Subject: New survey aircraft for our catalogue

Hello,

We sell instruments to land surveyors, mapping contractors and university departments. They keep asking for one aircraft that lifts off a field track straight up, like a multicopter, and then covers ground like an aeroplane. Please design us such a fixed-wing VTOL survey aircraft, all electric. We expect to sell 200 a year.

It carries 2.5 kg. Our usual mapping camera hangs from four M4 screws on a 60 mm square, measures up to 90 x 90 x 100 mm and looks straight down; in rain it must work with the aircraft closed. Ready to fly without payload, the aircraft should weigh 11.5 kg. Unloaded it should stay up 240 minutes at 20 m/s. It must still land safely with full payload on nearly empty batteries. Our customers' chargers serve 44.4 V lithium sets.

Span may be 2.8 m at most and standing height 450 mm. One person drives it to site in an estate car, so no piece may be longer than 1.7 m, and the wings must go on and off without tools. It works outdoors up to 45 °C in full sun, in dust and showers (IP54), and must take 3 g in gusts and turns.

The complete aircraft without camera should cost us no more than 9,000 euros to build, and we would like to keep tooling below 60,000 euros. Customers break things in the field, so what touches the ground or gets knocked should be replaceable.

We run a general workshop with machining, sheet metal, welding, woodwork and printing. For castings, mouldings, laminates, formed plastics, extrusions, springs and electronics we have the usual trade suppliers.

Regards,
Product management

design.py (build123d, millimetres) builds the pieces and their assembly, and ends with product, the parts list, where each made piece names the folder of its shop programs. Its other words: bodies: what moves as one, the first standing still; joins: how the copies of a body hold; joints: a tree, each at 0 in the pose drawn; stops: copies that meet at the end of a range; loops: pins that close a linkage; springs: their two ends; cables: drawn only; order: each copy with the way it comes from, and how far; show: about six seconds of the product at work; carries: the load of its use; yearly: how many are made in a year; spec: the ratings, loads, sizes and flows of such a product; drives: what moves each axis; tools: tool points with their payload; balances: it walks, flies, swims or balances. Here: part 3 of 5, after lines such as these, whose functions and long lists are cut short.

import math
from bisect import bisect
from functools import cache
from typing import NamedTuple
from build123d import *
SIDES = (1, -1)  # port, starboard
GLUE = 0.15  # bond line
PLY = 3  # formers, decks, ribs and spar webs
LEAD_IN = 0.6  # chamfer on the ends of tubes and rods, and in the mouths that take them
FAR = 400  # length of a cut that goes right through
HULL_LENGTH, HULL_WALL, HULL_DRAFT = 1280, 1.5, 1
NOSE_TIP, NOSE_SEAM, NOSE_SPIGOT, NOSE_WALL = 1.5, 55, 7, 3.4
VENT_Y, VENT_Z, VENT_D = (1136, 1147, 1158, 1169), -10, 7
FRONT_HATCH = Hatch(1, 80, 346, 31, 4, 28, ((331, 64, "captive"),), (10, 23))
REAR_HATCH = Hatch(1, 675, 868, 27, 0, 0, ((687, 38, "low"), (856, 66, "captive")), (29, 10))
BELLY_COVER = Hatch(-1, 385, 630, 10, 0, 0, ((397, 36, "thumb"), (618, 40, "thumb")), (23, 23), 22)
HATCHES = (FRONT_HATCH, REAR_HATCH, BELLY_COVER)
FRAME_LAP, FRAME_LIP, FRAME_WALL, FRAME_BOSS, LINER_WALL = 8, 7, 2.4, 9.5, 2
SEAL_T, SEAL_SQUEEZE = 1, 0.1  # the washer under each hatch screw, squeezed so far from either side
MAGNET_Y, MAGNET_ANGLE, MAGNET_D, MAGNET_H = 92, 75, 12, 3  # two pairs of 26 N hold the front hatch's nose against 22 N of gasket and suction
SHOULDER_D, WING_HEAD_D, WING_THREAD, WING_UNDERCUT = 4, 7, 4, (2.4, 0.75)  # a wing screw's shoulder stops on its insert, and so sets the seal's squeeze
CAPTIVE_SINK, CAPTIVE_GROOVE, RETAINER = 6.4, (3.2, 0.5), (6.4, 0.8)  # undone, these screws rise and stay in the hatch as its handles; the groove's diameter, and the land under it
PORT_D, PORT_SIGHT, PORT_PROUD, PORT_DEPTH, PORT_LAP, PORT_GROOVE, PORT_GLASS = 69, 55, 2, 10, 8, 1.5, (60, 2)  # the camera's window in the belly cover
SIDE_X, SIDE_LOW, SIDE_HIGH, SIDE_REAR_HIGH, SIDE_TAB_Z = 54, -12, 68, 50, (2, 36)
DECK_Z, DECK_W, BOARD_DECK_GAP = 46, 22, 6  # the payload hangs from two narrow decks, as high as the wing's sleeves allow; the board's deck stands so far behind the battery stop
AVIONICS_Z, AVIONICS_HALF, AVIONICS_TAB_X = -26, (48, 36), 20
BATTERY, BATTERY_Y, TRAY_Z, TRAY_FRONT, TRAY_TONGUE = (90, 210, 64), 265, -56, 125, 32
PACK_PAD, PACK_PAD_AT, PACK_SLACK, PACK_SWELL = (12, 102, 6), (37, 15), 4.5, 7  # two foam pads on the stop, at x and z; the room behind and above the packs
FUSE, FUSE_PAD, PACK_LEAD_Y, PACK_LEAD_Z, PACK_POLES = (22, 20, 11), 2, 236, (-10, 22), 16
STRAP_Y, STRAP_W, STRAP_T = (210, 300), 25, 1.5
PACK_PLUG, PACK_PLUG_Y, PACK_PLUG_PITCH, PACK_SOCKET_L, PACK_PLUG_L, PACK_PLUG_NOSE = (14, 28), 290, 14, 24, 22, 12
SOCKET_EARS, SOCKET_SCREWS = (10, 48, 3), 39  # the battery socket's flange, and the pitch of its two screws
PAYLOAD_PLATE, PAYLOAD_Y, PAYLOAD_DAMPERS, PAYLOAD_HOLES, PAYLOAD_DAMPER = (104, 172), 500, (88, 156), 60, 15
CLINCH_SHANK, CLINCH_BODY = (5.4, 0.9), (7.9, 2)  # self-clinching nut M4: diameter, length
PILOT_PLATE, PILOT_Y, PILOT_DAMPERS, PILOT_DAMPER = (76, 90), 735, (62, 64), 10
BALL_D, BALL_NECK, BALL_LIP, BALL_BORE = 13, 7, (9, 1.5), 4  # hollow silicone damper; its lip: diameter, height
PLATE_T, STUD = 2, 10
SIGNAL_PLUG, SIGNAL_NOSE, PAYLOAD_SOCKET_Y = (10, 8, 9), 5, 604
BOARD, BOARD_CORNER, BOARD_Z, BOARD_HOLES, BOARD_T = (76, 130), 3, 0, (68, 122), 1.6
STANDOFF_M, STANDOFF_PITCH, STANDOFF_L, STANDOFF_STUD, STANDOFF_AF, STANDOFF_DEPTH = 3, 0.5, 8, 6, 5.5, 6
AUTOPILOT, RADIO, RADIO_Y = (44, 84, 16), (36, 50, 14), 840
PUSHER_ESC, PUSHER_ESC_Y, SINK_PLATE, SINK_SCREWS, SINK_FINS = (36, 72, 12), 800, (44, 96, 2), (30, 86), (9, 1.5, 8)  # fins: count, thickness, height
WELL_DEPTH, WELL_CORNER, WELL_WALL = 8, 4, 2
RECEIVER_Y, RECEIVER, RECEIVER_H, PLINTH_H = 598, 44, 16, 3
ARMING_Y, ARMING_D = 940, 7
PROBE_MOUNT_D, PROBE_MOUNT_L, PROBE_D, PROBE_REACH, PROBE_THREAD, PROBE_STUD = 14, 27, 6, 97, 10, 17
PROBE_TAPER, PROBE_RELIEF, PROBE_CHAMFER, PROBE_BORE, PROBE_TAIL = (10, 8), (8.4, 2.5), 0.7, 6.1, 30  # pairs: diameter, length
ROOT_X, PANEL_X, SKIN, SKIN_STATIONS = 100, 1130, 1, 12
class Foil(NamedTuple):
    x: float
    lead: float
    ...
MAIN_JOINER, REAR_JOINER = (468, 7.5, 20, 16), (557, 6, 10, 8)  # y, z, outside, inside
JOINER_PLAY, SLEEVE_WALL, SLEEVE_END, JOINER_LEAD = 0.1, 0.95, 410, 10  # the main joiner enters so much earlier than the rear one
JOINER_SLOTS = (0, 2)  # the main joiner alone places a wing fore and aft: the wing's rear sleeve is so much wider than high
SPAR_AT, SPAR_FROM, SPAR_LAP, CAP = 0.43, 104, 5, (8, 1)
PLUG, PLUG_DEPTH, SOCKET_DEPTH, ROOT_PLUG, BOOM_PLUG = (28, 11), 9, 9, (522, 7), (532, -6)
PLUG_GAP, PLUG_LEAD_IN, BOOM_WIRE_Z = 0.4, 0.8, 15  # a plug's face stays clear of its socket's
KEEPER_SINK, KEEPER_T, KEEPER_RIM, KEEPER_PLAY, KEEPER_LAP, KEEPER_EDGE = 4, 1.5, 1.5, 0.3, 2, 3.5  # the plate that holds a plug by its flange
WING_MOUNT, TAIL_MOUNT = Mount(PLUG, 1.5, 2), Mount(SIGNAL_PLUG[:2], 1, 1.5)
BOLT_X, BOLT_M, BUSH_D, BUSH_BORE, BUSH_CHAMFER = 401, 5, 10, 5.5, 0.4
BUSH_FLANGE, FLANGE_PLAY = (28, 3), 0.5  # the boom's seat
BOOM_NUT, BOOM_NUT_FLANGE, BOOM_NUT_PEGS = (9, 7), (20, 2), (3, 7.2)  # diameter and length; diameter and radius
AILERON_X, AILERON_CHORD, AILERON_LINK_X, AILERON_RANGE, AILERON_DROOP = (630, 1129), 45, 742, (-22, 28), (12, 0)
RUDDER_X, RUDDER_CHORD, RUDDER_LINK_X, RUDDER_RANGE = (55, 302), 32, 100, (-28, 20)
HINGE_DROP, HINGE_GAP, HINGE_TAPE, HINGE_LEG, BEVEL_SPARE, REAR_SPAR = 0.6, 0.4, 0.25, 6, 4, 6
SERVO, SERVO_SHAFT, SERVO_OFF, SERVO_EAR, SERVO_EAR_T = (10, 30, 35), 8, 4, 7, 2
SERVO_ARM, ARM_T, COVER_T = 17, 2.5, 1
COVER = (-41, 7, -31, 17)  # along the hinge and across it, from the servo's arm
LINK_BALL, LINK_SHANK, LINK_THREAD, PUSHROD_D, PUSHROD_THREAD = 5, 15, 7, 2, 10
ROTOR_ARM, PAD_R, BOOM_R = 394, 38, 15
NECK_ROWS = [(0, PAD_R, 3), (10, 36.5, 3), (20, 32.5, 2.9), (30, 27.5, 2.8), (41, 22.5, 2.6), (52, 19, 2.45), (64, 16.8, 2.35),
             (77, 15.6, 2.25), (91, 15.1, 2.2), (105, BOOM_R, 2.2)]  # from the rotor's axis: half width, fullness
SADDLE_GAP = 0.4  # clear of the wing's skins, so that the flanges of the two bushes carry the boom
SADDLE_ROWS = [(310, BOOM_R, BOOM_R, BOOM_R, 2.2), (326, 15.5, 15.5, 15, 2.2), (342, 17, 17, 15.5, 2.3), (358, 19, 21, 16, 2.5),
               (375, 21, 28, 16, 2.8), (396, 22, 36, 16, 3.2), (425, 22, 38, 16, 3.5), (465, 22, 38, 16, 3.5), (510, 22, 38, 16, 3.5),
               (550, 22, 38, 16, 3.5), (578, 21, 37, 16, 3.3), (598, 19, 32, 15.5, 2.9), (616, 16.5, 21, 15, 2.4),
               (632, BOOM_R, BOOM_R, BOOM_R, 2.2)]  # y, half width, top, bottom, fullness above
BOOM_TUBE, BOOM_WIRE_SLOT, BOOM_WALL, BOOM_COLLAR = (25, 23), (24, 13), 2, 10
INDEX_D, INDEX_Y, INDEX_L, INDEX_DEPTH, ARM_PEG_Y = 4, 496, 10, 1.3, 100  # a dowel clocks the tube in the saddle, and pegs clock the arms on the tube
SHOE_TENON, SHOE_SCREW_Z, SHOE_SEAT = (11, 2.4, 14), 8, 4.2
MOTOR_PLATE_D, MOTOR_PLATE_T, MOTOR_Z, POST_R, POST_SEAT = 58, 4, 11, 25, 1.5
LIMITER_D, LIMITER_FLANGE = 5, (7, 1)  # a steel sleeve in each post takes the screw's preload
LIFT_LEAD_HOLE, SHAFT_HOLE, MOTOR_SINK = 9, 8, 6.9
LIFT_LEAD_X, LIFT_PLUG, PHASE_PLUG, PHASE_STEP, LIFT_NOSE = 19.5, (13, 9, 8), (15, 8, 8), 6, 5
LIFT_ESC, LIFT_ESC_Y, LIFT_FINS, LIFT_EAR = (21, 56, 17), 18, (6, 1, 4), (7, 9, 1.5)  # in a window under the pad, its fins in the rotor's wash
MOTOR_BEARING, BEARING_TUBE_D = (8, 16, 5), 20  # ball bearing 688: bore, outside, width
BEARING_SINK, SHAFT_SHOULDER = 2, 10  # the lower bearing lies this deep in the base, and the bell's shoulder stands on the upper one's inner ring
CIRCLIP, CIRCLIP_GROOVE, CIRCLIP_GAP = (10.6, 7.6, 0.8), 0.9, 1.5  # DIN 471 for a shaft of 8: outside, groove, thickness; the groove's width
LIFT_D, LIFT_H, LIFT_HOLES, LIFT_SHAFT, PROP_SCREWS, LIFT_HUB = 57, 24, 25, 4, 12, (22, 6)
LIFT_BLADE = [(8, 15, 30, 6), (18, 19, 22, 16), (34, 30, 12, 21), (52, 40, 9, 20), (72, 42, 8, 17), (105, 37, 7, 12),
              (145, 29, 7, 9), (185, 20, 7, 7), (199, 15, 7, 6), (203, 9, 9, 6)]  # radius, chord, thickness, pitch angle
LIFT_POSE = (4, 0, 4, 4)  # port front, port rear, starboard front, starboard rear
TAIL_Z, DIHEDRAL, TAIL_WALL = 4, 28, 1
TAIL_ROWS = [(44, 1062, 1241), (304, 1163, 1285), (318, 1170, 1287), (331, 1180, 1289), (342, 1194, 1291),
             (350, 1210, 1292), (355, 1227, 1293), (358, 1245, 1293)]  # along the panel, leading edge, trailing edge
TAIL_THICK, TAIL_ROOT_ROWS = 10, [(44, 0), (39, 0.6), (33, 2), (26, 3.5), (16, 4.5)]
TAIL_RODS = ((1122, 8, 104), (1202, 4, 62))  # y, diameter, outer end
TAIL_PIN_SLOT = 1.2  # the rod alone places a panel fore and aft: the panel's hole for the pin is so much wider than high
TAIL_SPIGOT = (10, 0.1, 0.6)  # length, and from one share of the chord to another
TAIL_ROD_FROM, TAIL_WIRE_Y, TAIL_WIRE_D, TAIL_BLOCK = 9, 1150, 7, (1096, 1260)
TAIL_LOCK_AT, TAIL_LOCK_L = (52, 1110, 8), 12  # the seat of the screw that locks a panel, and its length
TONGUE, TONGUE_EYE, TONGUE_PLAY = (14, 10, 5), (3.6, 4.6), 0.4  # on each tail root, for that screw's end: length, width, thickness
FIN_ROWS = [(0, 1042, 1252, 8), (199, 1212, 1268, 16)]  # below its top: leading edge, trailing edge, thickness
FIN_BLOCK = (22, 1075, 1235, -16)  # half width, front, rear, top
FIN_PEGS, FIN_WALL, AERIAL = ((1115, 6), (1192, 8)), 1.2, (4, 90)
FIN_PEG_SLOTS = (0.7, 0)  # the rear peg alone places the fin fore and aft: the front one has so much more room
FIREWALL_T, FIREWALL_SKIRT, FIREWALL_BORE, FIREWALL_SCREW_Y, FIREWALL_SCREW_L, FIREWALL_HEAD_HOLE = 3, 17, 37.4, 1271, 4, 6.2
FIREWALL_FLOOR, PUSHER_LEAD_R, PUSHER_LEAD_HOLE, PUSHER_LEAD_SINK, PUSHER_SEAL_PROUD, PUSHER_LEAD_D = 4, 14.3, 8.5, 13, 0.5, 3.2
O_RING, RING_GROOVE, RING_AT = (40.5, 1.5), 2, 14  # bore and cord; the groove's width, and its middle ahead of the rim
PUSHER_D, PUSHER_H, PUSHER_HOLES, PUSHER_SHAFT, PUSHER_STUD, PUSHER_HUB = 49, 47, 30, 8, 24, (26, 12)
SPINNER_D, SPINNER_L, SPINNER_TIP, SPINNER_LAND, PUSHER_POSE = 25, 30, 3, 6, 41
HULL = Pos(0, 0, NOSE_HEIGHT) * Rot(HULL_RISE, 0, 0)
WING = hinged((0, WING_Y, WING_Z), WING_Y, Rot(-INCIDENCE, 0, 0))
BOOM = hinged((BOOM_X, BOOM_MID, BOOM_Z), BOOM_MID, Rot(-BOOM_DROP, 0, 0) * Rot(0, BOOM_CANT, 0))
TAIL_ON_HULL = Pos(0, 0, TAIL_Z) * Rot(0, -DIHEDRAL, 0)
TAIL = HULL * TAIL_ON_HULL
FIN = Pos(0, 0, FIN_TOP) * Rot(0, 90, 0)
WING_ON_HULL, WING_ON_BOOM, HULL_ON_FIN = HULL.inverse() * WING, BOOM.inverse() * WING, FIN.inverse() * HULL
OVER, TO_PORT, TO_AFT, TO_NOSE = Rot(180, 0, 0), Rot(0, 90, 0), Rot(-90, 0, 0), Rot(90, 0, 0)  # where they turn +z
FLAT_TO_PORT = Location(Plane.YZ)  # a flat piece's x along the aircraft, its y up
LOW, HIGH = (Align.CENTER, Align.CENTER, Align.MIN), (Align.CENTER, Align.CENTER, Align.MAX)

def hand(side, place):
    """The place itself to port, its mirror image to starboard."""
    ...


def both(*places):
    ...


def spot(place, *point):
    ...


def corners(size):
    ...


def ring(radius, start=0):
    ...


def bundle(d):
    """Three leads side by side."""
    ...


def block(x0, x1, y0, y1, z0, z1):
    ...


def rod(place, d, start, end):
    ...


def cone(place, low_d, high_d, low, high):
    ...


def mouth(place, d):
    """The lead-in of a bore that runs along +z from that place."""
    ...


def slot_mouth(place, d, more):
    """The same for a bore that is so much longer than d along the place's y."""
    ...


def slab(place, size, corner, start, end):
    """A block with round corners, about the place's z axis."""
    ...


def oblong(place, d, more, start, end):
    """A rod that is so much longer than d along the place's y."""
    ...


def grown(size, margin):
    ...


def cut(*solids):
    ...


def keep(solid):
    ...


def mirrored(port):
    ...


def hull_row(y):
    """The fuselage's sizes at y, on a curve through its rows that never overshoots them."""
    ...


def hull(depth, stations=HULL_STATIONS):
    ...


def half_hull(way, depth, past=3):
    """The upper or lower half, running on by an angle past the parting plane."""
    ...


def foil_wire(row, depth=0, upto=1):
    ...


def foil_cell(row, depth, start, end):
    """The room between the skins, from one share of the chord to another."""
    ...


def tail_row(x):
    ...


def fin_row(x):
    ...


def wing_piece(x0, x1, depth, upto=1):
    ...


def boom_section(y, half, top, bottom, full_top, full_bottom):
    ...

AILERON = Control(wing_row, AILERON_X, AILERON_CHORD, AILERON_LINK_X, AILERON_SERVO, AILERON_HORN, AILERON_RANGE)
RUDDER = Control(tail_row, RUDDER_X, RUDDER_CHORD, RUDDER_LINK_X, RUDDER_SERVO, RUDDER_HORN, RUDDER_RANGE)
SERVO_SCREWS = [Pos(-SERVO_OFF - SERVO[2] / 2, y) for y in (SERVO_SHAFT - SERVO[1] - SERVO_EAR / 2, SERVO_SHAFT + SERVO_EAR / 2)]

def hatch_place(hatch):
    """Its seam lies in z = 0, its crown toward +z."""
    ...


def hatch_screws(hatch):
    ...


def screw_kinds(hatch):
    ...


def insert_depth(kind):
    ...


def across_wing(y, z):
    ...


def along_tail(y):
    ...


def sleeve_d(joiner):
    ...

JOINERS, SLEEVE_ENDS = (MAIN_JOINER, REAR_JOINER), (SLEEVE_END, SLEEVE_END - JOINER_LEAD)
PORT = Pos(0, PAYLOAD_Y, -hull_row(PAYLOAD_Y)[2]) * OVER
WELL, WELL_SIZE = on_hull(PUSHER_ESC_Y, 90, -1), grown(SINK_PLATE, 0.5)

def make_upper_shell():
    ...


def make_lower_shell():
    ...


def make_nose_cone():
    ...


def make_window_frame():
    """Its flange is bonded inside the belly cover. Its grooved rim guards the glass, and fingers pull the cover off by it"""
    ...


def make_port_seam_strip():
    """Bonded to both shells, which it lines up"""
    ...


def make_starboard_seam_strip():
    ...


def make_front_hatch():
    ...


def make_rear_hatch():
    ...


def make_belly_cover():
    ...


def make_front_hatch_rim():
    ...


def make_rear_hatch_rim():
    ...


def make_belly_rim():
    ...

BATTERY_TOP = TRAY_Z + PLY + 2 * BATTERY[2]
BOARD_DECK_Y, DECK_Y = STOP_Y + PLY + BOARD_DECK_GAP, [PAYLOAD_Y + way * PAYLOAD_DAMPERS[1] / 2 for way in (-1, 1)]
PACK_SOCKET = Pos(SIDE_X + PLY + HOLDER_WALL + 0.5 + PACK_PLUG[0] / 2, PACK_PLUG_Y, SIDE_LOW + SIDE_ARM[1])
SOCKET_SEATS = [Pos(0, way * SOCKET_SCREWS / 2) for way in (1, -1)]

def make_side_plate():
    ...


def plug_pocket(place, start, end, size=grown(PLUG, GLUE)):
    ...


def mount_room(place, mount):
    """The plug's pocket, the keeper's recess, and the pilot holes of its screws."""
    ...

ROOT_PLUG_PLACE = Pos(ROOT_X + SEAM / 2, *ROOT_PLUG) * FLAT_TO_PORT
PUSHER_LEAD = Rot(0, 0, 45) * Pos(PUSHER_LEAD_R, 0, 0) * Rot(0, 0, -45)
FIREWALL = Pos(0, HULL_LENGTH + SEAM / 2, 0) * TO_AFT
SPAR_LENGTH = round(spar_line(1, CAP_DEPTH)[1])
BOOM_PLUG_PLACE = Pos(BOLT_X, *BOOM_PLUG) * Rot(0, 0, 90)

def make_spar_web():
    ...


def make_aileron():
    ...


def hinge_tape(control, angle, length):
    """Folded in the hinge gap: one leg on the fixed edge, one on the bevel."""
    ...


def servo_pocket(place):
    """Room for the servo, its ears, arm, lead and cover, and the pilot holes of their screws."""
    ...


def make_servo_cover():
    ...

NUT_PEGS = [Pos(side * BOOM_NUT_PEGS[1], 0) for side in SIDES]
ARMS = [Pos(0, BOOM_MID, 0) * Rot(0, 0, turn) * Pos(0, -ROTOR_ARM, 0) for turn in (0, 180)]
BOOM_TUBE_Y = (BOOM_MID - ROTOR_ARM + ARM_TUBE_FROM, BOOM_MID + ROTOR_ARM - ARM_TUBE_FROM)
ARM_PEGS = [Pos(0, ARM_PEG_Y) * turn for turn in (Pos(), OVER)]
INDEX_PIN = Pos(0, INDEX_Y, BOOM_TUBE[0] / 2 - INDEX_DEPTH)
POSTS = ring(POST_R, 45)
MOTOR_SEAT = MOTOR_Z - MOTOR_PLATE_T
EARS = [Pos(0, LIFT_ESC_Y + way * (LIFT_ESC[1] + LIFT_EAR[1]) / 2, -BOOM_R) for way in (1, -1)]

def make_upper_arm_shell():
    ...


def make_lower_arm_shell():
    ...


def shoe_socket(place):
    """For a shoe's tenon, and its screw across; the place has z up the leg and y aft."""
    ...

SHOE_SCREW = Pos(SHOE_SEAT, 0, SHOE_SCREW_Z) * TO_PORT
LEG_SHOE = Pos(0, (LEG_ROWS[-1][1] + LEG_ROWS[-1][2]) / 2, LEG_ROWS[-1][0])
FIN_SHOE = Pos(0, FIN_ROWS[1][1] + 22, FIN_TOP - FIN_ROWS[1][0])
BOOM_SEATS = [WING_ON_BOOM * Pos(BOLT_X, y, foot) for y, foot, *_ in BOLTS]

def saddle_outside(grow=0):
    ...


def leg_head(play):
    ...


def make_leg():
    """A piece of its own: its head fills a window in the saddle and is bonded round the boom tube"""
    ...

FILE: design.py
@cache
def make_port_saddle():
    plug, bore = WING_ON_BOOM * BOOM_PLUG_PLACE, BOOM_TUBE[0] + 2 * GLUE
    room = Solid.make_loft([boom_section(y, half - BOOM_WALL, top - BOOM_WALL, bottom - BOOM_WALL, full, NECK_ROWS[-1][2]) for y, half, top, bottom, full in SADDLE_ROWS[3:-2]])
    walls = [*((place.position.Y - BUSH_FLANGE[0] / 2 - 1, place.position.Y + BUSH_FLANGE[0] / 2 + 1) for place in BOOM_SEATS), (INDEX_Y - BOOM_COLLAR / 2, INDEX_Y + BOOM_COLLAR / 2)]
    solid = [WING_ON_BOOM * wing_piece(BOLT_X - 40, BOLT_X + 40, -SADDLE_GAP - BOOM_WALL), WING_ON_BOOM * block(0, PANEL_X, 0, PANEL_X, 1 - BOOM_WALL, 50),
             plug_pocket(plug, -PLUG_DEPTH - 3.5, 5, grown(WING_MOUNT.keeper, 1.5)), *(block(-50, 50, *wall, -50, 50) for wall in walls)]
    with BuildPart() as saddle:
        add(saddle_outside())
        cut(WING_ON_BOOM * wing_piece(BOLT_X - 40, BOLT_X + 40, -SADDLE_GAP), WING_ON_BOOM * block(0, PANEL_X, 0, PANEL_X, 1, 50))
        cut(room.cut(*solid))  # hollow between the walls that hold the nuts and the tube
        cut(leg_head(GLUE))
        cut(rod(TO_AFT, bore, *BOOM_TUBE_Y), *(mouth(Pos(0, row[0]) * turn, bore) for row, turn in ((SADDLE_ROWS[0], TO_AFT), (SADDLE_ROWS[-1], TO_NOSE))))
        cut(*mount_room(plug, WING_MOUNT), plug * block(-12.5, 12.5, -5, 5, -25, 0), rod(INDEX_PIN, INDEX_D + 0.1, -1, 30))
        for place in BOOM_SEATS:
            nut_room = rod(place, BOOM_NUT_FLANGE[0] + FLANGE_PLAY, -3 * BOOM_NUT[1] - 0.3, BOOM_NUT_FLANGE[1] - BOOM_NUT[1] + 0.05)
            cut(rod(place, BUSH_FLANGE[0] + FLANGE_PLAY, 0, 5), rod(place, BOOM_NUT[0] + 2 * GLUE, -BOOM_NUT[1], 1))
            cut(nut_room.cut(*(rod(place * at, BOOM_NUT_PEGS[0] - 0.3, 0.3 - BOOM_NUT[1], 0) for at in NUT_PEGS)))
    return saddle.part


def make_starboard_saddle():
    return mirrored(make_port_saddle())


def shoe(front, rear, height):
    with BuildPart() as piece:
        with Locations((0, (front + rear) / 2, 0)):
            Box(9, rear - front, height, align=HIGH)
        fillet(piece.edges().filter_by(Axis.Z), 4)
        fillet(piece.edges().group_by(Axis.Z)[0], 2.5)
        with BuildSketch():
            Ellipse(SHOE_TENON[1], SHOE_TENON[0])
        extrude(amount=SHOE_TENON[2])
        cut(rod(SHOE_SCREW, 1.7, -10, 0))
    return piece.part


def make_leg_shoe():
    return shoe(-21, 20, spot(BOOM * LEG_SHOE, 0, 0, 0).Z - 0.5)


def make_fin_shoe():
    return shoe(-23, 34, FIN_SHOE.position.Z)


def make_motor_plate():
    with BuildPart() as plate:
        Cylinder(MOTOR_PLATE_D / 2, MOTOR_PLATE_T, align=LOW)
        Hole(SHAFT_HOLE / 2)
        with PolarLocations(LIFT_LEAD_X, 4):  # one takes the leads, whichever way round the plate lies
            Hole(LIFT_LEAD_HOLE / 2)
        with Locations(*POSTS):
            Hole(3 / 2)
        with Locations(*(at * OVER for at in ring(LIFT_HOLES / 2, 45))):
            CounterSinkHole(3.4 / 2, MOTOR_SINK / 2, counter_sink_angle=90)
    return plate.part


# ---------------------------------------------------------------- tail

TAIL_ROOT_X = TAIL_ROWS[0][0]
TAIL_LOCK, TONGUE_PLACE = Pos(TAIL_LOCK_AT), Pos(TAIL_ROOT_X, TAIL_LOCK_AT[1], 0) * FLAT_TO_PORT
TAIL_ROD_L, TAIL_PIN_L = (end - TAIL_ROD_FROM for *_, end in TAIL_RODS)
TAIL_PLUG = Pos(TAIL_ROOT_X, TAIL_WIRE_Y, 0) * FLAT_TO_PORT
RUDDER_MID = (RUDDER.start + RUDDER.end) / 2


@cache
def tail_body():
    return Solid.make_loft([foil_wire(tail_row(x)) for x in (TAIL_ROOT_X, RUDDER_X[1])], ruled=True)


def tail_spigot(depth, start, end):
    return Solid.extrude(Face(foil_cell(tail_row(RUDDER_X[1])._replace(x=start), depth, *TAIL_SPIGOT[1:])), (end - start, 0, 0))


def make_tail_tip():
    """A piece of its own, bonded into the panel"""
    rows = [tail_row(RUDDER_X[1] + 0.1), *(Foil(*row, TAIL_THICK) for row in TAIL_ROWS[2:])]
    with BuildPart() as tip:
        add(Solid.make_loft([foil_wire(row) for row in rows]))
        add(tail_spigot(TAIL_WALL + 0.2 + GLUE, RUDDER_X[1] - TAIL_SPIGOT[0], RUDDER_X[1] + 2))
        cut(Solid.make_loft([foil_cell(row, TAIL_WALL + 0.2, 0.06, 0.8) for row in (tail_row(RUDDER_X[1] + 2.5), *rows[1:5])], ruled=True))
        cut(Solid.extrude(Face(foil_cell(tail_row(RUDDER_X[1])._replace(x=RUDDER_X[1] + 4), 2.6, 0.14, 0.56)), (-TAIL_SPIGOT[0] - 5, 0, 0)))
    return tip.part


def tail_bores(play, pin_slot=0):
    """For the rods and the servo's lead."""
    return [*(oblong(across_wing(y, 0), d + play, more, TAIL_ROD_FROM - 0.1, end + 1) for (y, d, end), more in zip(TAIL_RODS, (0, pin_slot))), rod(across_wing(TAIL_WIRE_Y, 0), TAIL_WIRE_D, 0, TAIL_ROOT_X + 15)]


@cache
def make_port_tail_panel():
    inner, outer = TAIL_ROOT_X + 2, RUDDER_X[1] - TAIL_SPIGOT[0] - 0.5
    web = Solid.make_loft([foil_cell(tail_row(x), -1, 0.33, 0.34) for x in (RUDDER_LINK_X + 35, outer - 5)])
    solid = [web, RUDDER.servo * block(COVER[0] - 2, COVER[1] + 2, COVER[2] - 2, COVER[3] + 2, -20, 20),
             *(block(0, end + 3, y - d / 2 - 2.5, y + d / 2 + 2.5, -20, 20) for y, d, end in TAIL_RODS), TAIL_PLUG * block(-8, 8, -20, 20, 0, 14),
             plug_pocket(TONGUE_PLACE, 0, TONGUE[0] + 2, (TONGUE[1] + 5, 40))]
    rod_mouth, pin_mouth = ((across_wing(y, 0) * Pos(0, 0, TAIL_ROOT_X), d + 0.2) for y, d, _ in TAIL_RODS)
    with BuildPart() as panel:
        add(tail_body())
        cut(Solid.make_loft([foil_cell(tail_row(x), TAIL_WALL, 0.035, share) for x, share in ((inner, 0.78), (outer, 0.7))]).cut(*solid))
        cut(RUDDER.hinge * block(-FAR, FAR, -HINGE_GAP, FAR, -20, 20) & block(RUDDER_X[0], FAR, 0, 2 * HULL_LENGTH, -20, 20))
        cut(tail_spigot(TAIL_WALL + 0.2, outer - 1, RUDDER_X[1] + 1))
        cut(*servo_pocket(RUDDER.servo), *tail_bores(0.2, TAIL_PIN_SLOT), mouth(*rod_mouth), slot_mouth(*pin_mouth, TAIL_PIN_SLOT))
        cut(plug_pocket(TAIL_PLUG, -1, SIGNAL_PLUG[2] + GLUE, grown(SIGNAL_PLUG, GLUE)), plug_pocket(TONGUE_PLACE, -1, TONGUE[0] + TONGUE_PLAY, grown(TONGUE[1:], TONGUE_PLAY)))
        cut(rod(TAIL_LOCK, 4, -TAIL_LOCK_AT[2], 1), rod(TAIL_LOCK, 3.4, -TAIL_LOCK_L - 0.5, 0), rod(TAIL_LOCK, 7.4, 0, 5))  # the screw is tight on its insert in the upper wall
        cut(*(rod(across_wing(y, 0), 5, TAIL_ROOT_X - 1, inner + 1) for y in (1085, 1180)))  # powder leaves here
    return panel.part


def make_tail_rod():
    """Plain, so that it is bonded in any way round: 40 N on the panel's tip give 250 MPa, half of its yield"""
    return eased_tube(TAIL_RODS[0][1], 0, TAIL_ROD_L)


def make_starboard_tail_panel():
    return mirrored(make_port_tail_panel())


@cache
def make_port_ruddervator():
    foot = HINGE_GAP + 20 * math.tan(math.radians(RUDDER.bevel))
    with BuildPart() as surface:
        with BuildSketch(Plane(RUDDER.hinge * FLAT_TO_PORT)):
            Polygon((HINGE_GAP, 10), (HINGE_GAP, 0), (foot, -20), (60, -20), (60, 10), align=None)
        extrude(amount=FAR, both=True)
        keep(block(RUDDER_X[0] + 1.4, RUDDER_X[1] - 1.4, 0, 2 * HULL_LENGTH, -20, 20))
        keep(tail_body())
    return surface.part


def make_starboard_ruddervator():
    return mirrored(make_port_ruddervator())


def make_ruddervator_hinge():
    return hinge_tape(RUDDER, 0, round(RUDDER.end - RUDDER.start) - 10)


@cache
def make_port_tail_root():
    root = tail_row(TAIL_ROOT_X)
    with BuildPart() as stub:
        add(Solid.make_loft([foil_wire(root._replace(x=x - 0.05, lead=root.lead - 2 * swell), -swell) for x, swell in TAIL_ROOT_ROWS]))
        cut(TAIL_ON_HULL.inverse() * hull(-GLUE))
        add(plug_pocket(TONGUE_PLACE, -1, TONGUE[0], TONGUE[1:]))  # the end of the panel's screw stands in its eye
        chamfer(stub.faces().sort_by(Axis.X)[-1].edges(), 1)
        cut(oblong(TAIL_LOCK, TONGUE_EYE[0], TONGUE_EYE[1] - TONGUE_EYE[0], -TAIL_LOCK_L, 0))
        cut(*tail_bores(2 * GLUE), *mount_room(TAIL_PLUG, TAIL_MOUNT))
    return stub.part


def make_starboard_tail_root():
    return mirrored(make_port_tail_root())


def make_tail_block():
    """Lines the tail cone, laps the joint of its shells and holds the rods of both panels"""
    bosses = [rod(place, d + 5, 0, 50) for y, d, _ in TAIL_RODS for place in both(along_tail(y))]
    bosses += [rod(Pos(0, y - d / 2 - 3, TAIL_Z) * TO_AFT, d + 6, 0, d + 6) for y, d, _ in TAIL_RODS]
    with BuildPart() as liner:
        add(block(-50, 50, *TAIL_BLOCK, VENT_Z + 5.5, 50))
        keep(hull(HULL_WALL + GLUE))
        cut(hull(HULL_WALL + GLUE + LINER_WALL).cut(*bosses))
        cut(*(rod(place, d + 2 * GLUE, TAIL_ROD_FROM - 0.1, 50) for y, d, _ in TAIL_RODS for place in both(along_tail(y))))
        cut(*(rod(place, TAIL_WIRE_D, 10, 50) for place in both(along_tail(TAIL_WIRE_Y))))
    return liner.part


def fin_peg(y):
    """Frame in the fuselage's axes, on the belly, its z into the fuselage."""
    return Pos(0, y, -hull_row(y)[2])


def make_fin_block():
    """Lines the belly over the fin and spreads a knock on it"""
    half, front, rear, top = FIN_BLOCK
    with BuildPart() as liner:
        add(block(-half, half, front, rear, -50, top))
        keep(half_hull(-1, HULL_WALL + GLUE))
        cut(half_hull(-1, HULL_WALL + GLUE + LINER_WALL))
        cut(*(oblong(fin_peg(y), d + 2 * GLUE, more, -5, 10) for (y, d), more in zip(FIN_PEGS, FIN_PEG_SLOTS)))
    return liner.part


def make_ventral_fin():
    tip = FIN_ROWS[1][0]
    webs = [HULL_ON_FIN * fin_peg(y) * block(-20, 20, -d / 2 - 2, d / 2 + 2, -22, 20) for y, d in FIN_PEGS]
    with BuildPart() as fin:
        add(Solid.make_loft([foil_wire(fin_row(x)) for x in (0, tip)], ruled=True))
        cut(Solid.make_loft([foil_cell(fin_row(x), FIN_WALL, 0.06, 0.78) for x in (-1, tip - SHOE_TENON[2] - 3)]).cut(*webs))
        cut(HULL_ON_FIN * half_hull(-1, -GLUE, 20))
        add([rod(HULL_ON_FIN * fin_peg(y), d, -3, 4) for y, d in FIN_PEGS])
        cut(rod(HULL_ON_FIN * fin_peg(FIN_PEGS[1][0]), AERIAL[0] + 2 * GLUE, -30, 10), shoe_socket(FIN.inverse() * FIN_SHOE))
    return fin.part


# ---------------------------------------------------------------- bought parts

def tube(outside, inside, length):
    with BuildPart() as piece:
        Cylinder(outside / 2, length, align=LOW)
        if inside:
            Hole(inside / 2)
    return piece.part


def eased_tube(outside, inside, length, mouths=False):
    """With a lead-in on both ends, or in both mouths."""
    with BuildPart() as piece:
        add(tube(outside, inside, length))
        chamfer(piece.edges().filter_by(GeomType.CIRCLE).group_by(SortBy.RADIUS)[0 if mouths else -1], LEAD_IN)
    return piece.part


def make_boom_tube():
    """Cut and drilled by its supplier: a slot for the leads, and holes for the dowel and the arms' pegs"""
    with BuildPart() as spar:
        add(TO_AFT * Pos(0, 0, BOOM_TUBE_Y[0]) * eased_tube(*BOOM_TUBE, BOOM_TUBE_Y[1] - BOOM_TUBE_Y[0]))
        cut(rod(INDEX_PIN, INDEX_D, -1, 5), *(rod(arm * peg, INDEX_D, 5, BOOM_R) for arm in ARMS for peg in ARM_PEGS))
        with BuildSketch(), Locations((0, spot(WING_ON_BOOM, BOLT_X, *BOOM_PLUG).Y)):
            SlotOverall(*BOOM_WIRE_SLOT, rotation=90)
        extrude(amount=BOOM_R, mode=Mode.SUBTRACT)
    return spar.part


def make_index_pin():
    with BuildPart() as dowel:
        Cylinder(INDEX_D / 2, INDEX_L, align=LOW)
        chamfer(dowel.edges().filter_by(GeomType.CIRCLE), INDEX_D / 10)
    return dowel.part


def make_post_limiter():
    with BuildPart() as limiter:
        Cylinder(LIMITER_D / 2, MOTOR_SEAT - POST_SEAT, align=LOW)
        Cylinder(LIMITER_FLANGE[0] / 2, LIMITER_FLANGE[1], align=HIGH)
        Hole(3.3 / 2)
    return limiter.part


def make_payload_nut():
    with BuildPart() as clinch:
        Cylinder(CLINCH_BODY[0] / 2, CLINCH_BODY[1], align=LOW)
        Cylinder(CLINCH_SHANK[0] / 2, CLINCH_SHANK[1], align=HIGH)
        Hole(4 / 2)
    return clinch.part


def screw(d, length, head_d, head_h, key, crown=0):
    """A socket or pan head screw; its origin is under the head."""
    with BuildPart() as piece:
        Cylinder(head_d / 2, head_h, align=LOW)
        fillet(piece.edges().group_by(Axis.Z)[-1], crown or head_h / 10)
        Cylinder(d / 2, length, align=HIGH)
        with BuildSketch(Plane.XY.offset(head_h)):
            RegularPolygon(key / 2, 6, major_radius=False)
        extrude(amount=-0.6 * head_h, mode=Mode.SUBTRACT)
    return piece.part


def countersunk_screw(d, length):
    with BuildPart() as piece:
        Cone(d / 2, 1.12 * d, 0.62 * d, align=HIGH)
        Cylinder(d / 2, length, align=HIGH)
        with BuildSketch():
            RegularPolygon(d / 3, 6, major_radius=False)
        extrude(amount=-0.5 * d, mode=Mode.SUBTRACT)
    return piece.part


def nut(d, across, height):
    with BuildPart() as piece:
        with BuildSketch():
            RegularPolygon(across / 2, 6, major_radius=False)
            Circle(d / 2, mode=Mode.SUBTRACT)
        extrude(amount=height)
    return piece.part


def lock_nut(d, across, height, overall):
    with BuildPart() as piece:
        add(nut(d, across, height))
        add(tube(0.9 * across, d, overall))
    return piece.part


def make_board_standoff():
    with BuildPart() as standoff:
        Cylinder(0.59 * STANDOFF_AF, STANDOFF_L, align=LOW)
        chamfer(standoff.edges().filter_by(GeomType.CIRCLE), 0.08 * STANDOFF_AF)  # turned ends, which cut the hexagon's corners
        with BuildSketch():
            RegularPolygon(STANDOFF_AF / 2, 6, major_radius=False, rotation=30)
        extrude(amount=STANDOFF_L, mode=Mode.INTERSECT)
        with Locations((0, 0, STANDOFF_L)):
            Cylinder(STANDOFF_M / 2, STANDOFF_DEPTH, align=HIGH, mode=Mode.SUBTRACT)  # female thread
        Cylinder(STANDOFF_M / 2 - 0.65 * STANDOFF_PITCH, 1.5 * STANDOFF_PITCH, align=HIGH)  # undercut
        with Locations((0, 0, -1.5 * STANDOFF_PITCH)):
            Cylinder(STANDOFF_M / 2, STANDOFF_STUD - 1.5 * STANDOFF_PITCH, align=HIGH)  # stud
        chamfer(standoff.edges().group_by(Axis.Z)[0], 0.6 * STANDOFF_PITCH)
    return standoff.part


def insert(d, length):
    with BuildPart() as piece:
        Cylinder(d / 2 + 0.5, length, align=HIGH)
        Hole(d / 2)
    return piece.part


def case(size, corner=2):
    """The housing of a bought module, standing on z = 0."""
    with BuildPart() as piece:
        Box(*size, align=LOW)
        fillet(piece.edges().filter_by(Axis.Z), corner)
        chamfer(piece.edges().group_by(Axis.Z)[-1], min(corner / 2, size[2] / 4))
    return piece.part


def shoulder_length(kind):
    return SEAL_T - 2 * SEAL_SQUEEZE + insert_depth(kind)


def wing_screw(kind):
    """Of stainless steel: its thinnest place, the undercut, bears 0.7 N m, and fingers give 0.3."""
    end = -shoulder_length(kind)
    with BuildPart() as piece:
        Cylinder(WING_HEAD_D / 2, 2, align=LOW)
        add([rod(Pos(), SHOULDER_D, end, 0), rod(Pos(0, 0, end), WING_UNDERCUT[0], -WING_UNDERCUT[1], 0), rod(Pos(0, 0, end - WING_UNDERCUT[1]), 3, -WING_THREAD, 0)])
        with BuildSketch(Plane.YZ):
            with Locations((0, 4.2)):
                RectangleRounded(12, 5, 2)
        extrude(amount=1.1, both=True)
    return piece.part


def make_thumb_screw():
    return wing_screw("thumb")


RETAINER_SEAT = Pos(0, 0, CAPTIVE_GROOVE[1] - shoulder_length("captive"))


def make_captive_screw():
    with BuildPart() as piece:
        add(wing_screw("captive"))
        cut(rod(RETAINER_SEAT, SHOULDER_D + 1, 0, RETAINER[1] + 0.1) - rod(RETAINER_SEAT, CAPTIVE_GROOVE[0], -1, 2))
    return piece.part


def blanking_plug(hole, head):
    """Its barb snaps behind the shell."""
    with BuildPart() as piece:
        Cylinder(head / 2, 1.5, align=LOW)
        fillet(piece.edges().group_by(Axis.Z)[-1], 1.2)
        Cylinder(hole / 2, HULL_WALL + 0.5, align=HIGH)
        add(cone(Pos(), hole - 1, hole + 0.8, -HULL_WALL - 2.5, -HULL_WALL - 0.5))
    return piece.part


def damper(size):
    with BuildPart() as piece:
        Cylinder(size / 2, size, align=LOW)
        add(rod(Pos(), 4, -STUD, size + STUD))
    return piece.part


def make_autopilot_damper():
    """Its lips are pulled through the deck and the plate. Four of 1 N/mm under 0.1 kg resonate at 32 Hz, a quarter of the rotors' rate."""
    lip, neck, low, high = BALL_LIP[0] / 2, BALL_NECK / 2, -PLY, PILOT_DAMPER + PLATE_T
    with BuildPart() as ball:
        with Locations((0, 0, PILOT_DAMPER / 2)):
            Sphere(BALL_D / 2)
            Box(BALL_D, BALL_D, PILOT_DAMPER, mode=Mode.INTERSECT)
        add([rod(Pos(), 2 * neck, low, high), cone(Pos(), 2 * neck, 2 * lip, low - BALL_LIP[1], low), cone(Pos(), 2 * lip, 2 * neck, high, high + BALL_LIP[1])])
        with Locations((0, 0, PILOT_DAMPER / 2)):
            Sphere(PILOT_DAMPER / 2, mode=Mode.SUBTRACT)
        Hole(BALL_BORE / 2)
    return ball.part


def make_battery():
    with BuildPart() as pack:
        Box(*BATTERY, align=LOW)
        fillet(pack.edges().filter_by(Axis.Y), 3)
    return pack.part


def make_battery_strap():
    height = BATTERY_TOP - TRAY_Z
    with BuildPart() as strap:
        with BuildSketch(Plane.XZ), Locations((0, height / 2)):
            RectangleRounded(BATTERY[0] + 2 * STRAP_T, height + 2 * STRAP_T, STRAP_T)
            Rectangle(BATTERY[0], height, mode=Mode.SUBTRACT)
        extrude(amount=STRAP_W / 2, both=True)
    return strap.part


def keyed_nose(size, length, play=0):
    """Two corners are cut, so that it goes in one way round."""
    with BuildPart() as nose:
        with BuildSketch() as key:
            Rectangle(size[0] - 2 + play, size[1] - 2 + play)
            chamfer(key.vertices().group_by(Axis.Y)[-1], 2.5)
        extrude(amount=-length - 2 * play)
    return nose.part


def keyed_socket(size, nose):
    with BuildPart() as socket:
        Box(*size, align=HIGH)
        cut(keyed_nose(size, nose, 0.1))
    return socket.part


def keyed_plug(size, nose):
    with BuildPart() as plug:
        Box(*size, align=LOW)
        add(keyed_nose(size, nose))
    return plug.part


def make_battery_socket():
    with BuildPart() as socket:
        add(slab(Pos(), SOCKET_EARS, 3, -SOCKET_EARS[2], 0))
        Box(*PACK_PLUG, PACK_SOCKET_L, align=HIGH)
        cut(keyed_nose(PACK_PLUG, PACK_PLUG_NOSE, 0.1), *(rod(at, 3.2, -5, 1) for at in SOCKET_SEATS))
    return socket.part


def make_pack_pad():
    with BuildPart() as pad:
        Box(*PACK_PAD, align=LOW)  # squeezed by the packs
    return pad.part


def make_battery_plug():
    return keyed_plug((*PACK_PLUG, PACK_PLUG_L), PACK_PLUG_NOSE)


CONTROLLER_PLUG = Pos(0, LIFT_ESC_Y + LIFT_ESC[1] / 2 - 2 * LIFT_PLUG[2], LIFT_ESC[2] - BOOM_R - LIFT_PLUG[1] / 2 - 1) * TO_AFT
PHASE_SOCKET = Pos(0, LIFT_ESC_Y - LIFT_ESC[1] / 2 + PHASE_PLUG[1] / 2 + 0.5, LIFT_ESC[2] - BOOM_R - PHASE_STEP)


def fins(size, count, thick, high):
    """Along y, standing on z = 0."""
    with GridLocations((size[0] - thick) / (count - 1), 0, count, 1):
        Box(thick, size[1], high, align=LOW)


def make_lift_controller():
    """Its finned base and two ears lie under the pad. The supply's plug lies in a step at its rear, so deep that the leads pass the window with it;
    the motor's plug goes into a step at its front from above, and the motor plate keeps it there."""
    with BuildPart() as controller:
        add(Pos(0, LIFT_ESC_Y, -BOOM_R) * case(LIFT_ESC))
        with Locations(Pos(0, LIFT_ESC_Y, -BOOM_R) * OVER):
            fins(grown(LIFT_ESC, -0.6), *LIFT_FINS)
        for at in EARS:
            add(slab(at, (LIFT_EAR[0], LIFT_EAR[1] + 4), 3, -LIFT_EAR[2], 0))
            cut(rod(at, 2.4, -3, 1))
        cut(CONTROLLER_PLUG * block(-LIFT_ESC[0], LIFT_ESC[0], -LIFT_ESC[2], LIFT_PLUG[1] / 2 + 0.5, 0, 3 * LIFT_PLUG[2]), CONTROLLER_PLUG * keyed_nose(LIFT_PLUG, LIFT_NOSE, 0.1))
        cut(plug_pocket(PHASE_SOCKET, 0, LIFT_ESC[2], (2 * LIFT_ESC[0], PHASE_PLUG[1] + 1.2)), PHASE_SOCKET * keyed_nose(PHASE_PLUG, LIFT_NOSE, 0.1))
    return controller.part


def contacts(play):
    """Two power contacts and five signal contacts."""
    with BuildSketch() as pins:
        with Locations((-7.5, 0), (7.5, 0)):
            Circle(2 + play)
        with Locations((-2.7, 1.3), (0, 1.3), (2.7, 1.3), (-1.4, -1.3), (1.4, -1.3)):
            Circle(0.5 + play)
    return pins.sketch


def plug_nose(play):
    with BuildSketch() as nose:
        Trapezoid(PLUG[0] - 4 + play, PLUG[1] - 4 + play, 80)
        fillet(nose.vertices(), 1.5)
    return nose.sketch


FLANGE_TOP = -KEEPER_SINK - KEEPER_PLAY


def flanged_body(mount):
    return [plug_pocket(Pos(), -PLUG_DEPTH, FLANGE_TOP, mount.flange), plug_pocket(Pos(), FLANGE_TOP, -PLUG_GAP, mount.body)]


def make_wing_plug():
    with BuildPart() as plug:
        add(flanged_body(WING_MOUNT))
        extrude(Pos(0, 0, -PLUG_GAP) * plug_nose(0), amount=6)
        chamfer(plug.edges().group_by(Axis.Z)[-1], PLUG_LEAD_IN)
        extrude(Pos(0, 0, -PLUG_GAP) * contacts(0.03), amount=6, mode=Mode.SUBTRACT)
    return plug.part


def plug_sleeve(mount):
    """Stuck round the flange. It only centres the plug, and its pocket squeezes it."""
    with BuildPart() as sponge:
        with BuildSketch(Plane.XY.offset(-PLUG_DEPTH)):
            RectangleRounded(*grown(mount.flange, mount.sponge), mount.sponge)
            Rectangle(*mount.flange, mode=Mode.SUBTRACT)
        extrude(amount=PLUG_DEPTH + FLANGE_TOP)
    return sponge.part


def make_plug_sleeve():
    return plug_sleeve(WING_MOUNT)


def make_tail_plug_sleeve():
    return plug_sleeve(TAIL_MOUNT)


def make_tail_plug():
    with BuildPart() as plug:
        add(flanged_body(TAIL_MOUNT))
        add(OVER * Pos(0, 0, PLUG_GAP) * keyed_nose(SIGNAL_PLUG, SIGNAL_NOSE))
        chamfer(plug.edges().group_by(Axis.Z)[-1], PLUG_LEAD_IN)
    return plug.part


def make_tail_socket():
    with BuildPart() as socket:
        add(OVER * keyed_socket(SIGNAL_PLUG, SIGNAL_NOSE))
        chamfer(socket.faces().sort_by(Axis.Z)[0].inner_wires()[0].edges(), 0.5)
    return socket.part


def make_wing_socket():
    with BuildPart() as socket:
        Box(*PLUG, SOCKET_DEPTH, align=LOW)
        extrude(plug_nose(0.3), amount=6, mode=Mode.SUBTRACT)
        chamfer(socket.faces().sort_by(Axis.Z)[0].inner_wires()[0].edges(), PLUG_LEAD_IN)
        extrude(Pos(0, 0, 1) * contacts(0), amount=5)
    return socket.part


def make_autopilot():
    with BuildPart() as pilot:
        add(case(AUTOPILOT, 4))
        with Locations((0, 0, AUTOPILOT[2])), GridLocations(20, 12, 2, 7):  # keyed sockets
            Box(13, 4.5, 4, align=HIGH, mode=Mode.SUBTRACT)
    return pilot.part


def make_pusher_controller():
    """Its heat sink's plate stands on z = 0, the case below it."""
    with BuildPart() as controller:
        add(slab(Pos(), SINK_PLATE, WELL_CORNER, 0, SINK_PLATE[2]))
        add(OVER * case(PUSHER_ESC))
        with Locations((0, 0, SINK_PLATE[2])):
            fins(PUSHER_ESC, *SINK_FINS)
        with Locations(*corners(SINK_SCREWS)):
            Hole(3.4 / 2)
    return controller.part


def make_satellite_receiver():
    with BuildPart() as receiver:
        for z, shrink in ((0, 0), (0.55 * RECEIVER_H, 0), (RECEIVER_H, 9)):
            with BuildSketch(Plane.XY.offset(z)):
                RectangleRounded(RECEIVER - shrink, RECEIVER - shrink, 12 - shrink / 3)
        loft(ruled=True)
        fillet(receiver.edges().group_by(Axis.Z)[-1], 3)
    return receiver.part


def make_arming_button():
    with BuildPart() as button:
        Cylinder(ARMING_D / 2 + 1, 1, align=LOW)
        Cylinder(ARMING_D / 2 - 1, 2.5, align=LOW)
        Cylinder(ARMING_D / 2, 12, align=HIGH)
    return button.part


def make_pitot_tube():
    with BuildPart() as probe:
        add(rod(Pos(), PROBE_D, -PROBE_TAIL, PROBE_REACH + NOSE_TIP))
        fillet(probe.edges().group_by(Axis.Z)[-1], 2)
        cut(rod(Pos(), 1.6, 0, FAR))
        cut(*(rod(Pos(0, 0, PROBE_REACH - 25) * turn, 0.8, -PROBE_D, PROBE_D) for turn in (TO_PORT, TO_AFT)))  # static ports
    return probe.part

def bearing_seats(height):
    """One at each end of a motor's bearing tube."""
    return [Pos(0, 0, z) for z in (BEARING_SINK, height - 7 - MOTOR_BEARING[2])]


def motor_bearing():
    """Both rings, the balls and two shields as one piece"""
    bore, outside, width = MOTOR_BEARING
    with BuildPart() as bearing:
        add(tube(outside, bore, width))
        with Locations((0, 0, 0), (0, 0, width - 0.3)):
            add(tube(outside - 2, bore + 2.6, 0.3), mode=Mode.SUBTRACT)
    return bearing.part


def motor_circlip():
    """Under the lower bearing's inner ring: it keeps the bell on against the propeller's pull. Without its lugs"""
    outside, groove, thickness = CIRCLIP
    with BuildPart() as circlip:
        with BuildSketch(Plane.XY.offset(BEARING_SINK)):
            Circle(outside / 2)
            Circle(groove / 2, mode=Mode.SUBTRACT)
            with Locations((outside / 2, 0)):
                Rectangle(outside, CIRCLIP_GAP, mode=Mode.SUBTRACT)
        extrude(amount=-thickness)
    return circlip.part


def motor_base(d, height, holes, thread, start):
    """With its bearing tube"""
    lower, upper = bearing_seats(height)
    with BuildPart() as base:
        Cylinder(d / 2, 4, align=LOW)
        Cylinder(BEARING_TUBE_D / 2, height - 7, align=LOW)
        cut(*(rod(at, thread, 0, 4) for at in ring(holes / 2, start)))
        Hole(MOTOR_BEARING[1] / 2 - 1)
        cut(rod(lower, MOTOR_BEARING[1], -BEARING_SINK, MOTOR_BEARING[2]), rod(upper, MOTOR_BEARING[1], 0, MOTOR_BEARING[2]))
    return base.part


def motor_stator(d, height):
    """Twelve wound teeth"""
    with BuildPart() as stator:
        with BuildSketch(Plane.XY.offset(5.5)):
            Circle(d / 2 - 3.2)
            Circle(BEARING_TUBE_D / 2, mode=Mode.SUBTRACT)
            with PolarLocations(0.38 * d, 12):
                Rectangle(0.28 * d, 1.5, mode=Mode.SUBTRACT)
        extrude(amount=height - 13.5)
    return stator.part


def motor_ring(d, height):
    """The steel ring with its fourteen magnets"""
    with BuildPart() as rotor:
        with BuildSketch(Plane.XY.offset(4.5)):
            Circle(d / 2)
            Circle(d / 2 - 2.9, mode=Mode.SUBTRACT)
            with PolarLocations(d / 2 - 2.6, 14):
                Rectangle(2, 1.6, mode=Mode.SUBTRACT)
        extrude(amount=height - 11.5)
    return rotor.part


def motor_bell(d, height, seat, shaft, stud, taps=()):
    journal = MOTOR_BEARING[0] / 2 - 0.02
    with BuildPart() as bell:
        with BuildSketch(Plane.XZ):
            Polygon((0, 0.5), (journal, 0.5), (journal, height - 7), (SHAFT_SHOULDER / 2, height - 7), (SHAFT_SHOULDER / 2, height - 6.5),
                    (d / 2 - 4, height - 6.5), (d / 2 - 4, height - 7), (d / 2 - 0.8, height - 7), (d / 2 - 3.5, height - 4),
                    (seat / 2, height - 2.5), (seat / 2, height), (shaft / 2, height), (shaft / 2, height + stud), (0, height + stud), align=None)
            with Locations((CIRCLIP[1] / 2, BEARING_SINK)):
                Rectangle(journal, CIRCLIP_GROOVE, align=(Align.MIN, Align.MAX), mode=Mode.SUBTRACT)
        revolve(axis=Axis.Z)
        with BuildSketch(Plane.XY.offset(height)), PolarLocations((seat + d - 10) / 4, 6, 30):  # air windows
            SlotOverall(0.19 * d, 0.09 * d, rotation=90)
        extrude(amount=-8, mode=Mode.SUBTRACT)
        cut(*(rod(at, 3, height - 5.5, height) for at in taps))
    return bell.part


PROP_TAPS = [Pos(side * PROP_SCREWS / 2, 0) for side in SIDES]


def make_lift_motor_base():
    with BuildPart() as base:
        add(motor_base(LIFT_D, LIFT_H, LIFT_HOLES, 3, 45))
        with Locations((LIFT_LEAD_X, 0)):
            Hole(LIFT_LEAD_HOLE / 2)
    return base.part


def make_pusher_motor_base():
    with BuildPart() as base:
        add(motor_base(PUSHER_D, PUSHER_H, PUSHER_HOLES, 4, 0))
        cut(rod(PUSHER_LEAD, PUSHER_LEAD_HOLE, -1, 5))  # the phase leads come out of the windings here
    return base.part


def make_pusher_lead_seal():
    """The motor's base squeezes its head into the firewall's countersink and onto the leads"""
    with BuildPart() as seal:
        with BuildSketch(Plane.XZ):
            shank, head, top = PUSHER_LEAD_HOLE / 2, PUSHER_LEAD_SINK / 2, FIREWALL_FLOOR + PUSHER_SEAL_PROUD
            Polygon((0, 0), (shank, 0), (shank, FIREWALL_FLOOR - head + shank), (head, FIREWALL_FLOOR), (head, top), (0, top), align=None)
        revolve(axis=Axis.Z)
        with Locations(*bundle(PUSHER_LEAD_D)):
            Hole(PUSHER_LEAD_D / 2)
    return seal.part


def make_firewall_ring():
    with BuildPart() as o_ring:
        Torus(sum(O_RING) / 2, O_RING[1] / 2)
    return o_ring.part


def make_fuse_pad():
    with BuildPart() as pad:
        Box(*FUSE[:2], FUSE_PAD, align=LOW)
        Hole(3)
    return pad.part


def make_lead_grommet():
    with BuildPart() as grommet:
        Cylinder(LIFT_LEAD_HOLE / 2, 2 * MOTOR_PLATE_T, align=LOW)
        Cylinder(LIFT_LEAD_HOLE / 2 + 1, 1, align=HIGH)
        Hole(LIFT_LEAD_HOLE / 2 - 1)
    return grommet.part


def propeller(blade, hub, bore, sense, holes=()):
    """Its thrust is along +z when it turns in that sense."""
    sections = [Pos(0, 0, hub[1] / 2) * Rot(-pitch, 0, 0) * foil_wire(Foil(r, -0.42 * chord, 0.58 * chord, thick, -0.03 * chord, 4, 0.5)) for r, chord, thick, pitch in blade]
    one = Solid.make_loft(sections)
    with BuildPart() as prop:
        add([one, Rot(0, 0, 180) * one])
        cut(rod(Pos(), hub[0] + 2, hub[1], 30), rod(Pos(), hub[0] + 2, -30, 0))
        Cylinder(hub[0] / 2, hub[1], align=LOW)
        Hole(bore / 2 + 0.03)
        cut(*(rod(at, 3.2, -1, 30) for at in holes))
        if sense > 0:
            mirror(about=Plane.XZ, mode=Mode.REPLACE)
    return prop.part


def make_propeller_washer():
    with BuildPart() as washer:
        add(tube(LIFT_HUB[0] - 2, LIFT_SHAFT + 0.2, 1.5))
        with Locations(*PROP_TAPS):
            Hole(3.2 / 2)
    return washer.part


def make_servo_case():
    """Its shaft is the z axis; the arm's middle lies in z = 0."""
    thick, wide, high = SERVO
    with BuildPart() as housing:
        add(block(-thick / 2, thick / 2, SERVO_SHAFT - wide, SERVO_SHAFT, -SERVO_OFF - high, -SERVO_OFF))
        chamfer(housing.edges().filter_by(Axis.Z), 0.6)
        for at in SERVO_SCREWS:
            y, z = at.position.Y, at.position.X
            add(block(-SERVO_EAR_T / 2, SERVO_EAR_T / 2, y - SERVO_EAR / 2 - 1 * (y > 0), y + SERVO_EAR / 2 + 1 * (y < 0), z - 7, z + 7))
            cut(rod(Pos(0, y, z) * TO_PORT, 2.4, -thick, thick))
        cut(rod(Pos(), 5.1, -SERVO_OFF - 6, 0))
    return housing.part


def make_servo_arm():
    with BuildPart() as arm:
        with BuildSketch():
            Circle(4)
            Polygon((0, -3.6), (SERVO_ARM, -2.5), (SERVO_ARM, 2.5), (0, 3.6), align=None)
            with Locations((SERVO_ARM, 0)):
                Circle(2.5)
                Circle(1.1, mode=Mode.SUBTRACT)
        extrude(amount=ARM_T / 2, both=True)
        add(rod(Pos(), 5, -SERVO_OFF - 5.9, 0))  # output shaft; its 25 teeth and the arm's screw are left out
    return arm.part


def make_link_ball():
    with BuildPart() as ball:
        Sphere(LINK_BALL / 2 - 0.1)
        Cylinder(1.7, LINK_BALL)
        Hole(1.05)
    return ball.part


def make_link_eye():
    with BuildPart() as eye:
        Cylinder(3.8, 3)
        add(rod(TO_AFT, 4, 3, LINK_SHANK))
        Sphere(LINK_BALL / 2 - 0.06, mode=Mode.SUBTRACT)
        cut(rod(TO_AFT, PUSHROD_D, LINK_SHANK - LINK_THREAD - 1.5, LINK_SHANK))
    return eye.part


def make_spar_cap():
    with BuildPart() as cap:
        Box(SPAR_LENGTH, *CAP)
    return cap.part


def sleeve(joiner, length):
    return eased_tube(sleeve_d(joiner), joiner[2] + JOINER_PLAY, length, mouths=True)


def make_rear_wing_sleeve():
    """Flat-oval: it holds the wing's incidence, and leaves the rear joiner 1 of play fore and aft"""
    bore, more = REAR_JOINER[2] + JOINER_PLAY, JOINER_SLOTS[1]
    with BuildPart() as piece:
        with BuildSketch():
            SlotCenterToCenter(more, sleeve_d(REAR_JOINER), rotation=90)
            SlotCenterToCenter(more, bore, rotation=90, mode=Mode.SUBTRACT)
        extrude(amount=WING_SLEEVE_L[1])
        chamfer([edge for end in (0, -1) for edge in piece.faces().sort_by(Axis.Z)[end].inner_wires()[0].edges()], LEAD_IN)
    return piece.part


# ---------------------------------------------------------------- where the copies stand

BOOMS, TAILS = both(BOOM), both(TAIL)
PADS = [hand(side, BOOM * arm) for side in SIDES for arm in ARMS]
MOTORS = [pad * Pos(0, 0, MOTOR_Z) for pad in PADS]
ROTORS = [motor * Rot(0, 0, pose) for motor, pose in zip(MOTORS, LIFT_POSE)]
PUSHER = HULL * FIREWALL * Pos(0, 0, FIREWALL_T)
PUSHER_SEAT = PUSHER * Pos(0, 0, PUSHER_H) * Rot(0, 0, -PUSHER_POSE)
HATCH_SCREWS = [HULL * place for hatch in HATCHES for place in hatch_screws(hatch)]
SCREW_SEATS = [place * Pos(0, 0, SEAL_T - 2 * SEAL_SQUEEZE) for place in HATCH_SCREWS]
SCREW_KINDS = [kind for hatch in HATCHES for kind in screw_kinds(hatch)]
LOW_SCREWS, THUMB_SCREWS, CAPTIVE_SCREWS = ([seat for seat, its in zip(SCREW_SEATS, SCREW_KINDS) if its == kind] for kind in ("low", "thumb", "captive"))
UNDER_HEAD = Pos(0, 0, SEAL_SQUEEZE - SEAL_T)
FUSES = [hand(side, HULL * Pos(BATTERY[0] / 2, PACK_LEAD_Y, z + PACK_POLES / 2) * FLAT_TO_PORT) for side, z in zip(SIDES, PACK_LEAD_Z)]
TAIL_PLUGS = both(TAIL * TAIL_PLUG)
PAYLOAD_Z, PILOT_Z, BOARD_Y = DECK_Z - PAYLOAD_DAMPER - PLATE_T, AVIONICS_Z + PLY + PILOT_DAMPER, BOARD_DECK_Y + PLY + STANDOFF_L
PAYLOAD_FEET = [HULL * Pos(0, PAYLOAD_Y, DECK_Z - PAYLOAD_DAMPER) * at for at in corners(PAYLOAD_DAMPERS)]
PILOT_FEET = [HULL * Pos(0, PILOT_Y, AVIONICS_Z + PLY) * at for at in corners(PILOT_DAMPERS)]
DAMPER_NUTS = [*(at * Pos(0, 0, PAYLOAD_DAMPER + PLY) for at in PAYLOAD_FEET), *(at * Pos(0, 0, -PLATE_T) * OVER for at in PAYLOAD_FEET)]
BOARD_PLACE = HULL * Pos(0, BOARD_Y, BOARD_Z) * TO_AFT * Rot(0, 0, 180)  # parts aft and its +y up, so that its +x lies to starboard
BOARD_FEET = [BOARD_PLACE * at * Pos(0, 0, -STANDOFF_L) for at in corners(BOARD_HOLES)]
PACK_PLUG_X, _, PACK_PLUG_Z = PACK_SOCKET.position
BATTERY_PLUGS = both(HULL * PACK_SOCKET)
PAYLOAD_SOCKET = Pos(SIGNAL_PLUG[0] / 2 - SIDE_X, PAYLOAD_SOCKET_Y, SIDE_LOW) * OVER
SINK = HULL * WELL * Pos(0, 0, -WELL_DEPTH)
BOLT_SEATS = [both(BOOM * seat) for seat in BOOM_SEATS]  # front, rear
WING_PLUGS = both(WING * ROOT_PLUG_PLACE, WING * BOOM_PLUG_PLACE)
MOUNTS = [*((place, WING_MOUNT) for place in WING_PLUGS), *((place, TAIL_MOUNT) for place in TAIL_PLUGS)]
WING_SLEEVE_L, JOINER_L, CENTRE_SLEEVE_L = [end - ROOT_X - 1 for end in SLEEVE_ENDS], [2 * end - 1 for end in SLEEVE_ENDS], 2 * ROOT_X - 1
CONTROLS = [*((side, WING, AILERON, droop) for side, droop in zip(SIDES, AILERON_DROOP)), *((side, TAIL, RUDDER, 0) for side in SIDES)]
SHOE_SCREWS = [*(boom * LEG_SHOE * SHOE_SCREW for boom in BOOMS), FIN_SHOE * SHOE_SCREW]
LINKS = [hand(side, home * link) for side, home, control, angle in CONTROLS for link in control.links(angle)]

PUSHRODS = [link * Pos(0, LINK_SHANK - LINK_THREAD, 0) * TO_AFT for link in LINKS[::2]]

if __name__ == "__main__":
    m3_insert, m2_screw, m2_nut, m3_nut, m4_lock_nut = insert(3, 4), screw(2, 10, 3.8, 2, 1.5), nut(2, 4, 1.6), nut(3, 5.5, 2.4), lock_nut(4, 7, 3.2, 5)
    thumb_screw, magnet, side_plate, battery, strap = make_thumb_screw(), tube(MAGNET_D, 0, MAGNET_H), make_side_plate(), make_battery(), make_battery_strap()
    upper_arm, lower_arm, leg, tail_tip = make_upper_arm_shell(), make_lower_arm_shell(), make_leg(), make_tail_tip()
    motor_plate, motor_screw, pad_screw = make_motor_plate(), countersunk_screw(3, 8), screw(3, 10, 5.5, 3, 2.5)
    base, bearing, stator, magnets = make_lift_motor_base(), motor_bearing(), motor_stator(LIFT_D, LIFT_H), motor_ring(LIFT_D, LIFT_H)
    bell, circlip = motor_bell(LIFT_D, LIFT_H, LIFT_HUB[0] - 2, LIFT_SHAFT, LIFT_HUB[1] + 1, PROP_TAPS), motor_circlip()
    clockwise, anticlockwise = (propeller(LIFT_BLADE, LIFT_HUB, LIFT_SHAFT, sense, PROP_TAPS) for sense in (-1, 1))
    prop_washer, prop_screw, tapping_screw = make_propeller_washer(), screw(3, 12, 5.7, 1.65, 2, 1.4), screw(2.2, 6.5, 4.2, 1.8, 1.2, 0.8)
    servo_case, servo_arm, cover, ball, eye = make_servo_case(), make_servo_arm(), make_servo_cover(), make_link_ball(), make_link_eye()
    plug, socket, cap, web, aileron = make_wing_plug(), make_wing_socket(), make_spar_cap(), make_spar_web(), make_aileron()
    boom_tube, limiter, controller = make_boom_tube(), make_post_limiter(), make_lift_controller()
    assembly = Compound(children=[
        HULL * make_lower_shell(),  # Lower shell-1
        HULL * make_upper_shell(),  # Upper shell-1
        HULL * make_nose_cone(),  # Nose cone-1
        HULL * make_port_seam_strip(),  # Port seam strip-1
        HULL * make_starboard_seam_strip(),  # Starboard seam strip-1
        HULL * hatch_place(FRONT_HATCH) * make_front_hatch(),  # Front hatch-1
        HULL * hatch_place(REAR_HATCH) * make_rear_hatch(),  # Rear hatch-1
        HULL * hatch_place(BELLY_COVER) * make_belly_cover(),  # Belly cover-1
        HULL * hatch_place(FRONT_HATCH) * make_front_hatch_rim(),  # Front hatch rim-1
        HULL * hatch_place(REAR_HATCH) * make_rear_hatch_rim(),  # Rear hatch rim-1
        HULL * hatch_place(BELLY_COVER) * make_belly_rim(),  # Belly rim-1
        HULL * PORT * make_window_frame(),  # Window frame-1
        HULL * PORT * Pos(0, 0, -0.05) * OVER * tube(PORT_GLASS[0], 0, PORT_GLASS[1]),  # Window glass-1
